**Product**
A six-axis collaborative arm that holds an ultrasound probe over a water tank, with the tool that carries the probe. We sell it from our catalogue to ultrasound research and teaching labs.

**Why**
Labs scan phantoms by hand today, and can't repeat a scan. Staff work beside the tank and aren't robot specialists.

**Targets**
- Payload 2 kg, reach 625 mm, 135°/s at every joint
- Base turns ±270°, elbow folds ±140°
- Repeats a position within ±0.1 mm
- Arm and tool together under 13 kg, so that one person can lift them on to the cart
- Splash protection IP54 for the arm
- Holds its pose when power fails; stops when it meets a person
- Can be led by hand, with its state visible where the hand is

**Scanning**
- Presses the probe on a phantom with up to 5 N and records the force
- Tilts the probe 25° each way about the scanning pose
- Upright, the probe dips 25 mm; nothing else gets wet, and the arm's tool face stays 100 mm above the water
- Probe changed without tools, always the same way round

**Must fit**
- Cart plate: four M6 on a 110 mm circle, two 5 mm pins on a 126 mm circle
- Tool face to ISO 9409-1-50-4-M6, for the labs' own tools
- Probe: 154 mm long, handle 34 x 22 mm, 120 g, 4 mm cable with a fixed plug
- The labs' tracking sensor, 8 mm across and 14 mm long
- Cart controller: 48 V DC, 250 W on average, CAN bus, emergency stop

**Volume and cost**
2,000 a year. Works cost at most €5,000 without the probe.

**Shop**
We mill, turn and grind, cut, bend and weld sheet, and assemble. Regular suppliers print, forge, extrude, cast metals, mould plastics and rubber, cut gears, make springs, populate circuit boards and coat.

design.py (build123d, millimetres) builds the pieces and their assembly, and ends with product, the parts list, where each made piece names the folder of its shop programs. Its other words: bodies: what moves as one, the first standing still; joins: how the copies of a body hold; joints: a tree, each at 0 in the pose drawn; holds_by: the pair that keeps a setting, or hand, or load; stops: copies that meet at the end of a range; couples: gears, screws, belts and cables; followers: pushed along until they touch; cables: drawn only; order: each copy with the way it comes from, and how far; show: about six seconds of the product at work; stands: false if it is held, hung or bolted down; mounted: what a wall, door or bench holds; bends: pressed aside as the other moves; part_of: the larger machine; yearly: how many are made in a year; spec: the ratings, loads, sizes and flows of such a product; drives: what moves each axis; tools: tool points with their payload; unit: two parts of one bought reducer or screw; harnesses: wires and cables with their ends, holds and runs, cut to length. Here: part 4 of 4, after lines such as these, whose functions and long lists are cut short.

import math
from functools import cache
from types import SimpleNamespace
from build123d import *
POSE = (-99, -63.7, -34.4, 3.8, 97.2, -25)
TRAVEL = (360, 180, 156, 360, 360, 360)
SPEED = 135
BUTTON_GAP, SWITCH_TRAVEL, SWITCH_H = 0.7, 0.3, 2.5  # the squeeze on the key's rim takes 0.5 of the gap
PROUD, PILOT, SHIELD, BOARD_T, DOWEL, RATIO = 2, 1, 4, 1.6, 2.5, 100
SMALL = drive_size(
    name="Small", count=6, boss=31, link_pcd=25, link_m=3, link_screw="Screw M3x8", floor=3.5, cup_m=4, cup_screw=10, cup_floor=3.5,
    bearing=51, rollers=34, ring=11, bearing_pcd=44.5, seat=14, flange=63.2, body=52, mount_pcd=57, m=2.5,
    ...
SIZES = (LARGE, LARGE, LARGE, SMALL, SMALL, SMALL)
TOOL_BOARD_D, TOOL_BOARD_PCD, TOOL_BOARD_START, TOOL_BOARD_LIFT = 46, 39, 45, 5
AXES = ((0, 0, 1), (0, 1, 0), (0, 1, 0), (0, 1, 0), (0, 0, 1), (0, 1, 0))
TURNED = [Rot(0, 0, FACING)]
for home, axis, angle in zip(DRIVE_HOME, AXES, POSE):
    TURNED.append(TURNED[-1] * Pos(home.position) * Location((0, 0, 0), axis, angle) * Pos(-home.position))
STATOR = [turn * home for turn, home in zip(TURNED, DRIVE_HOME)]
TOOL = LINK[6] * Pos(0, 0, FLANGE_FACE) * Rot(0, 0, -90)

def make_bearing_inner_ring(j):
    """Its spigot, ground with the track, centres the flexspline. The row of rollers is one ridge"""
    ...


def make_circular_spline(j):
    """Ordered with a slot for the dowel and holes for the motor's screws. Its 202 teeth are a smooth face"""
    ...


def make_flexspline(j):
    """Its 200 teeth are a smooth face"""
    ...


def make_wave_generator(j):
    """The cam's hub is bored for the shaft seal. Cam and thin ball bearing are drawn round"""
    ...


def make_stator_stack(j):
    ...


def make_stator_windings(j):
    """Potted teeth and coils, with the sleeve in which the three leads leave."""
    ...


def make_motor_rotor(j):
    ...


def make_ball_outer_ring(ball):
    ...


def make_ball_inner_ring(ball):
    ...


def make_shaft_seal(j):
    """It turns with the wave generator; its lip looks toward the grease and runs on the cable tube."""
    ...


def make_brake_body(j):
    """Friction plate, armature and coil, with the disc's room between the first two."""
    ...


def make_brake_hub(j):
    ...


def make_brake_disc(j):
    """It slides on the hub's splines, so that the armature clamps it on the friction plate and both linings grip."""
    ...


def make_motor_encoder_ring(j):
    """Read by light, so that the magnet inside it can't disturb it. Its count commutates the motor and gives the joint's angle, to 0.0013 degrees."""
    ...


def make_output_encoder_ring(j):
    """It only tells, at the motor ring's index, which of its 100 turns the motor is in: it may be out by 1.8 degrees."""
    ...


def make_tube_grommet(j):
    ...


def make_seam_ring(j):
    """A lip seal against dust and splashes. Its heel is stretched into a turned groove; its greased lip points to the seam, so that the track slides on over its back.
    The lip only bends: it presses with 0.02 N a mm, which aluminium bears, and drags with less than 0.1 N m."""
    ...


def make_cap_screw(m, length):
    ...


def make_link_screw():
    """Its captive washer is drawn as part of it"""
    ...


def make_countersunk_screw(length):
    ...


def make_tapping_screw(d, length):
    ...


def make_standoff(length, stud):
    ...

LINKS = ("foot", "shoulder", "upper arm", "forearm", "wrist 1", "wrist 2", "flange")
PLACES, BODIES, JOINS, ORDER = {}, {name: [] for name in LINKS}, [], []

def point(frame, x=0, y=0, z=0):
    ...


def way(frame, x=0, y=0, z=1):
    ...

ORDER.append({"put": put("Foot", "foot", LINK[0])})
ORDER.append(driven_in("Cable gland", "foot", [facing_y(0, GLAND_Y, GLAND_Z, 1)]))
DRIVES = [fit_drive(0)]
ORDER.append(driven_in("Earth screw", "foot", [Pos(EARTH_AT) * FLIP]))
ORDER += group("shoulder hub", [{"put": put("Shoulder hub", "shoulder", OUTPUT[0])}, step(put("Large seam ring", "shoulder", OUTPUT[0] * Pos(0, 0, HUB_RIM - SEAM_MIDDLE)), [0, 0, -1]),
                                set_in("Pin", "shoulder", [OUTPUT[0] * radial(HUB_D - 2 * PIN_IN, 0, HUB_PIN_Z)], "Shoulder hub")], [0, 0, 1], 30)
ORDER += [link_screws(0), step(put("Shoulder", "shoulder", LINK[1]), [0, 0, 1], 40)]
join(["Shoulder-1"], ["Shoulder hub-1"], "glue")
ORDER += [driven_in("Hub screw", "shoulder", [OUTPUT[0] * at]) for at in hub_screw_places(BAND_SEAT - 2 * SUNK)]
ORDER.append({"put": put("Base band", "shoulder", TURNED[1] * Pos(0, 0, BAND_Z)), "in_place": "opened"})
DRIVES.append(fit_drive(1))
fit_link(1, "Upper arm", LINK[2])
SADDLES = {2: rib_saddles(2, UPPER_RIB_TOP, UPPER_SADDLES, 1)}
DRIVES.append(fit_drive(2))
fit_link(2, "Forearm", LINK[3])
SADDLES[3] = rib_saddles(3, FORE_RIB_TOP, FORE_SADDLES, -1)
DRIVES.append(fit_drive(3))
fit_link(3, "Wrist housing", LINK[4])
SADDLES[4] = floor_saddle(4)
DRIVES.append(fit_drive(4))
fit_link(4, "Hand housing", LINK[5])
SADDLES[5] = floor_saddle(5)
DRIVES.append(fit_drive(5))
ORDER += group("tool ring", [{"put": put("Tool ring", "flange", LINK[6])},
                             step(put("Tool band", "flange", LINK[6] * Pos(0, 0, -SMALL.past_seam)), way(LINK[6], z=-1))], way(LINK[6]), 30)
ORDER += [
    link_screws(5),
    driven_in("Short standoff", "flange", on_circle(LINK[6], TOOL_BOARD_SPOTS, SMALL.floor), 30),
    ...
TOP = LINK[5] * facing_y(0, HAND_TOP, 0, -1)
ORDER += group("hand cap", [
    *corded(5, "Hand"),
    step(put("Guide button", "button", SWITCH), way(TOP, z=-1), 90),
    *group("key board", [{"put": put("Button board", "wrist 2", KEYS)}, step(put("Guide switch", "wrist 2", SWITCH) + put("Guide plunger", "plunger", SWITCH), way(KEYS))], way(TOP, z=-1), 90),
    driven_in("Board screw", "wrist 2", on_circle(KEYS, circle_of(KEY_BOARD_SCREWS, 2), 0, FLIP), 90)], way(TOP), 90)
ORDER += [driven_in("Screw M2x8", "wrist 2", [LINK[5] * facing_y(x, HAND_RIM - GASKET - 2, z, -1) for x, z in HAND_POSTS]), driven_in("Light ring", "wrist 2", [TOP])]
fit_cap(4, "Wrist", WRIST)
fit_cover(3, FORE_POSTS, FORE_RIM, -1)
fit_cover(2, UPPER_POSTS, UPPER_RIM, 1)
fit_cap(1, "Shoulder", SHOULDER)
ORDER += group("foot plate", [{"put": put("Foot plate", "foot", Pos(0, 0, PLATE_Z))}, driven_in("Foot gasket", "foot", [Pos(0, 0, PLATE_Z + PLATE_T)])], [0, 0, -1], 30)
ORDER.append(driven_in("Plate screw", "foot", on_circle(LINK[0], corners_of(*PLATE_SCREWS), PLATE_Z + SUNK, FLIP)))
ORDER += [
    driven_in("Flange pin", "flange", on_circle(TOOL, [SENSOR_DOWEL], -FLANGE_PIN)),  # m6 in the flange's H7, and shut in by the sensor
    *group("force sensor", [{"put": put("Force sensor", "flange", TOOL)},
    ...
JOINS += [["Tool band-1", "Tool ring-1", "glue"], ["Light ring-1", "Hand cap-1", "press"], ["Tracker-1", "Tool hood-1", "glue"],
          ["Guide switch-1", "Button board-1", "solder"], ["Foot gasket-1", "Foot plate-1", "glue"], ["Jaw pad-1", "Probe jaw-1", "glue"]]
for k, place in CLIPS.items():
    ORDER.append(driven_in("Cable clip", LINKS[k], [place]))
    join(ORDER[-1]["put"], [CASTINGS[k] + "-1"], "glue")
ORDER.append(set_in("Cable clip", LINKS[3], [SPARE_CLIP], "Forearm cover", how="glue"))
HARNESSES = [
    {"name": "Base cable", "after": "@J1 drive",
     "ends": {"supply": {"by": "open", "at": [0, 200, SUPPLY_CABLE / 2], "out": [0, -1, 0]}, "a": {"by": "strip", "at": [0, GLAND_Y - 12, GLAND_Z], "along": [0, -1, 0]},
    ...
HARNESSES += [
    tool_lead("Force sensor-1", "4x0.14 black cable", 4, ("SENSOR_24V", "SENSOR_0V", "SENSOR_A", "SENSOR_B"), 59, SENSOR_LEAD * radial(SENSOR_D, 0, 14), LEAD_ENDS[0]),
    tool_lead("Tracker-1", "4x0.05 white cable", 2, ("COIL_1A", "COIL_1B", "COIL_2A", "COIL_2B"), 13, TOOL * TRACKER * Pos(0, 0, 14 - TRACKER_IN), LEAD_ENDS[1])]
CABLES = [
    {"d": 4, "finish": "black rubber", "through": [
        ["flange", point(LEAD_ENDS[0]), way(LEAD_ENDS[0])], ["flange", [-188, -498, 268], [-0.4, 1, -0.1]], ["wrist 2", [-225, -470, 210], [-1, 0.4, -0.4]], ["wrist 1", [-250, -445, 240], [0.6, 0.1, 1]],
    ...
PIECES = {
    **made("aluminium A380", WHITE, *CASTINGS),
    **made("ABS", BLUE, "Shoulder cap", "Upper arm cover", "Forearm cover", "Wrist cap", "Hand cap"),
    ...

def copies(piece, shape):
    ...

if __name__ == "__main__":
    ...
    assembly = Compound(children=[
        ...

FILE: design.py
        *copies("Small output bearing inner ring", make_bearing_inner_ring(SMALL)),  # Small output bearing inner ring
        *copies("Small circular spline", make_circular_spline(SMALL)),  # Small circular spline
        *copies("Small flexspline", make_flexspline(SMALL)),  # Small flexspline
        *copies("Small wave generator", make_wave_generator(SMALL)),  # Small wave generator
        *copies("Small stator stack", make_stator_stack(SMALL)),  # Small stator stack
        *copies("Small stator windings", make_stator_windings(SMALL)),  # Small stator windings
        *copies("Small motor rotor", make_motor_rotor(SMALL)),  # Small motor rotor
        *copies("Small ball bearing outer ring", make_ball_outer_ring(SMALL.ball)),  # Small ball bearing outer ring
        *copies("Small ball bearing inner ring", make_ball_inner_ring(SMALL.ball)),  # Small ball bearing inner ring
        *copies("Small tube bearing outer ring", make_ball_outer_ring(SMALL.tube_ball)),  # Small tube bearing outer ring
        *copies("Small tube bearing inner ring", make_ball_inner_ring(SMALL.tube_ball)),  # Small tube bearing inner ring
        *copies("Small shaft seal", make_shaft_seal(SMALL)),  # Small shaft seal
        *copies("Small brake hub", make_brake_hub(SMALL)),  # Small brake hub
        *copies("Small brake body", make_brake_body(SMALL)),  # Small brake body
        *copies("Small brake disc", make_brake_disc(SMALL)),  # Small brake disc
        *copies("Small motor encoder ring", make_motor_encoder_ring(SMALL)),  # Small motor encoder ring
        *copies("Small output encoder ring", make_output_encoder_ring(SMALL)),  # Small output encoder ring
        *copies("Small tube grommet", make_tube_grommet(SMALL)),  # Small tube grommet
        *copies("Small seam ring", make_seam_ring(SMALL)),  # Small seam ring
        *copies("Small standoff", make_standoff(SMALL.standoff, 9)),  # Small standoff
        *copies("Short standoff", make_standoff(TOOL_BOARD_LIFT, 4)),  # Short standoff
        *copies("Screw M2x8", make_cap_screw(2, 8)),  # Screw M2x8
        *copies("Screw M2x12", make_cap_screw(2, 12)),  # Screw M2x12
        *copies("Screw M2.5x5", make_cap_screw(2.5, 5)),  # Screw M2.5x5
        *copies("Screw M2.5x6", make_cap_screw(2.5, 6)),  # Screw M2.5x6
        *copies("Screw M2.5x8", make_cap_screw(2.5, 8)),  # Screw M2.5x8
        *copies("Screw M2.5x10", make_cap_screw(2.5, 10)),  # Screw M2.5x10
        *copies("Screw M2.5x12", make_cap_screw(2.5, 12)),  # Screw M2.5x12
        *copies("Screw M2.5x40", make_cap_screw(2.5, 40)),  # Screw M2.5x40
        *copies("Screw M2.5x45", make_cap_screw(2.5, 45)),  # Screw M2.5x45
        *copies("Screw M3x8", make_cap_screw(3, 8)),  # Screw M3x8
        *copies("Screw M3x10", make_cap_screw(3, 10)),  # Screw M3x10
        *copies("Screw M3x12", make_cap_screw(3, 12)),  # Screw M3x12
        *copies("Screw M4x10", make_cap_screw(4, 10)),  # Screw M4x10
        *copies("Screw M5x10", make_cap_screw(5, 10)),  # Screw M5x10
        *copies("Screw M6x12", make_cap_screw(6, 12)),  # Screw M6x12
        *copies("Earth screw", make_cap_screw(3, 6)),  # Earth screw
        *copies("Hub screw", make_countersunk_screw(10)),  # Hub screw
        *copies("Plate screw", make_countersunk_screw(8)),  # Plate screw
        *copies("Link screw", make_link_screw()),  # Link screw
        *copies("Board screw", make_tapping_screw(2.2, 6)),  # Board screw
        *copies("Leg screw", make_tapping_screw(2.9, 9.5)),  # Leg screw
    ])

JOINTS = [f"J{k + 1}" for k in range(6)]
product = {
    "name": "Six-axis collaborative arm with ultrasound probe",
    "yearly": 2000,
    "pieces": PIECES,
    "bodies": BODIES,
    "joins": JOINS,
    # Each range is the bare arm's; the controller narrows J4, J5 and J6 where the tool would meet the arm
    "joints": [*[{"name": name, "type": "hinge", "on": LINKS[k], "moves": LINKS[k + 1], "at": point(STATOR[k]), "axis": way(TURNED[k], *AXES[k]),
                  "range": [round(-TRAVEL[k] - POSE[k], 1), round(TRAVEL[k] - POSE[k], 1)]} for k, name in enumerate(JOINTS)],
               *[{"name": f"{name} rotor", "type": "hinge", "on": LINKS[k], "moves": f"{name} rotor", "at": point(STATOR[k]), "axis": way(TURNED[k], *AXES[k])} for k, name in enumerate(JOINTS)],
               {"name": "guide button", "type": "slide", "on": "wrist 2", "moves": "button", "at": point(TOP), "axis": way(TOP, z=-1), "range": [0, BUTTON_GAP + SWITCH_TRAVEL], "holds_by": ["Guide button-1", "Hand cap-1"]},
               {"name": "guide switch", "type": "slide", "on": "wrist 2", "moves": "plunger", "at": point(TOP), "axis": way(TOP, z=-1), "range": [0, SWITCH_TRAVEL]}],
    "followers": [{"joint": "guide switch", "between": ["Guide plunger-1", "Guide button-1"], "toward": -1}],
    "bends": [["Guide button-1", "Button board-1"]],
    "stops": [{"joint": "guide button", "at": 0, "between": ["Guide button-1", "Hand cap-1"]}, {"joint": "guide switch", "at": SWITCH_TRAVEL, "between": ["Guide plunger-1", "Guide switch-1"]}],
    "couples": [{"follows": f"{name} rotor", "drive": name, "ratio": -RATIO, "between": [d.cam, d.cup], "unit": True} for name, d in zip(JOINTS, DRIVES)],
    "drives": [{"joint": name, "by": [d.stack, d.magnets], "rated": j.rated, "peak": j.peak, "speed": SPEED, "brake": True} for name, d, j in zip(JOINTS, DRIVES, SIZES)],
    "tools": [{"on": "Tool flange-1", "at": point(TOOL), "payload_kg": 2}],
    "harnesses": HARNESSES,
    "cables": CABLES,
    "order": ORDER,
    "show": [{"move": {"J2": 28, "J3": -12, "J4": -14, "J5": -7}, "seconds": 1.2},
             {"move": {"J1": 45, "J2": 50, "J3": 70, "J4": -45, "J5": -30, "J6": 45}, "seconds": 1.6},
             {"move": {"J1": 30, "J2": 52, "J3": -88, "J4": 40, "J5": -7, "J6": -90}, "seconds": 1.6},
             {"move": {"J1": 20, "J2": 4, "J3": -16, "J4": 16, "J5": -7, "J6": 20}, "seconds": 1},
             {"move": {"J1": -15, "J6": -15}, "seconds": 1.4, "steady": True},
             {"move": {name: 0 for name in JOINTS}, "seconds": 0.8}],
    "stands": False,
    "mounted": ["Foot-1"],
    "part_of": "cart of an ultrasound intervention system",
    "spec": {"grams": 11000 + 700, "volts": 48, "watts": 250, "ip": 54, "mates": [["Tool flange-1", "PCD 50"], ["Foot-1", "PCD 110"]]},  # 700 g for the tool are an estimate; IP54 is the bolted-down arm's, not the tool's
}
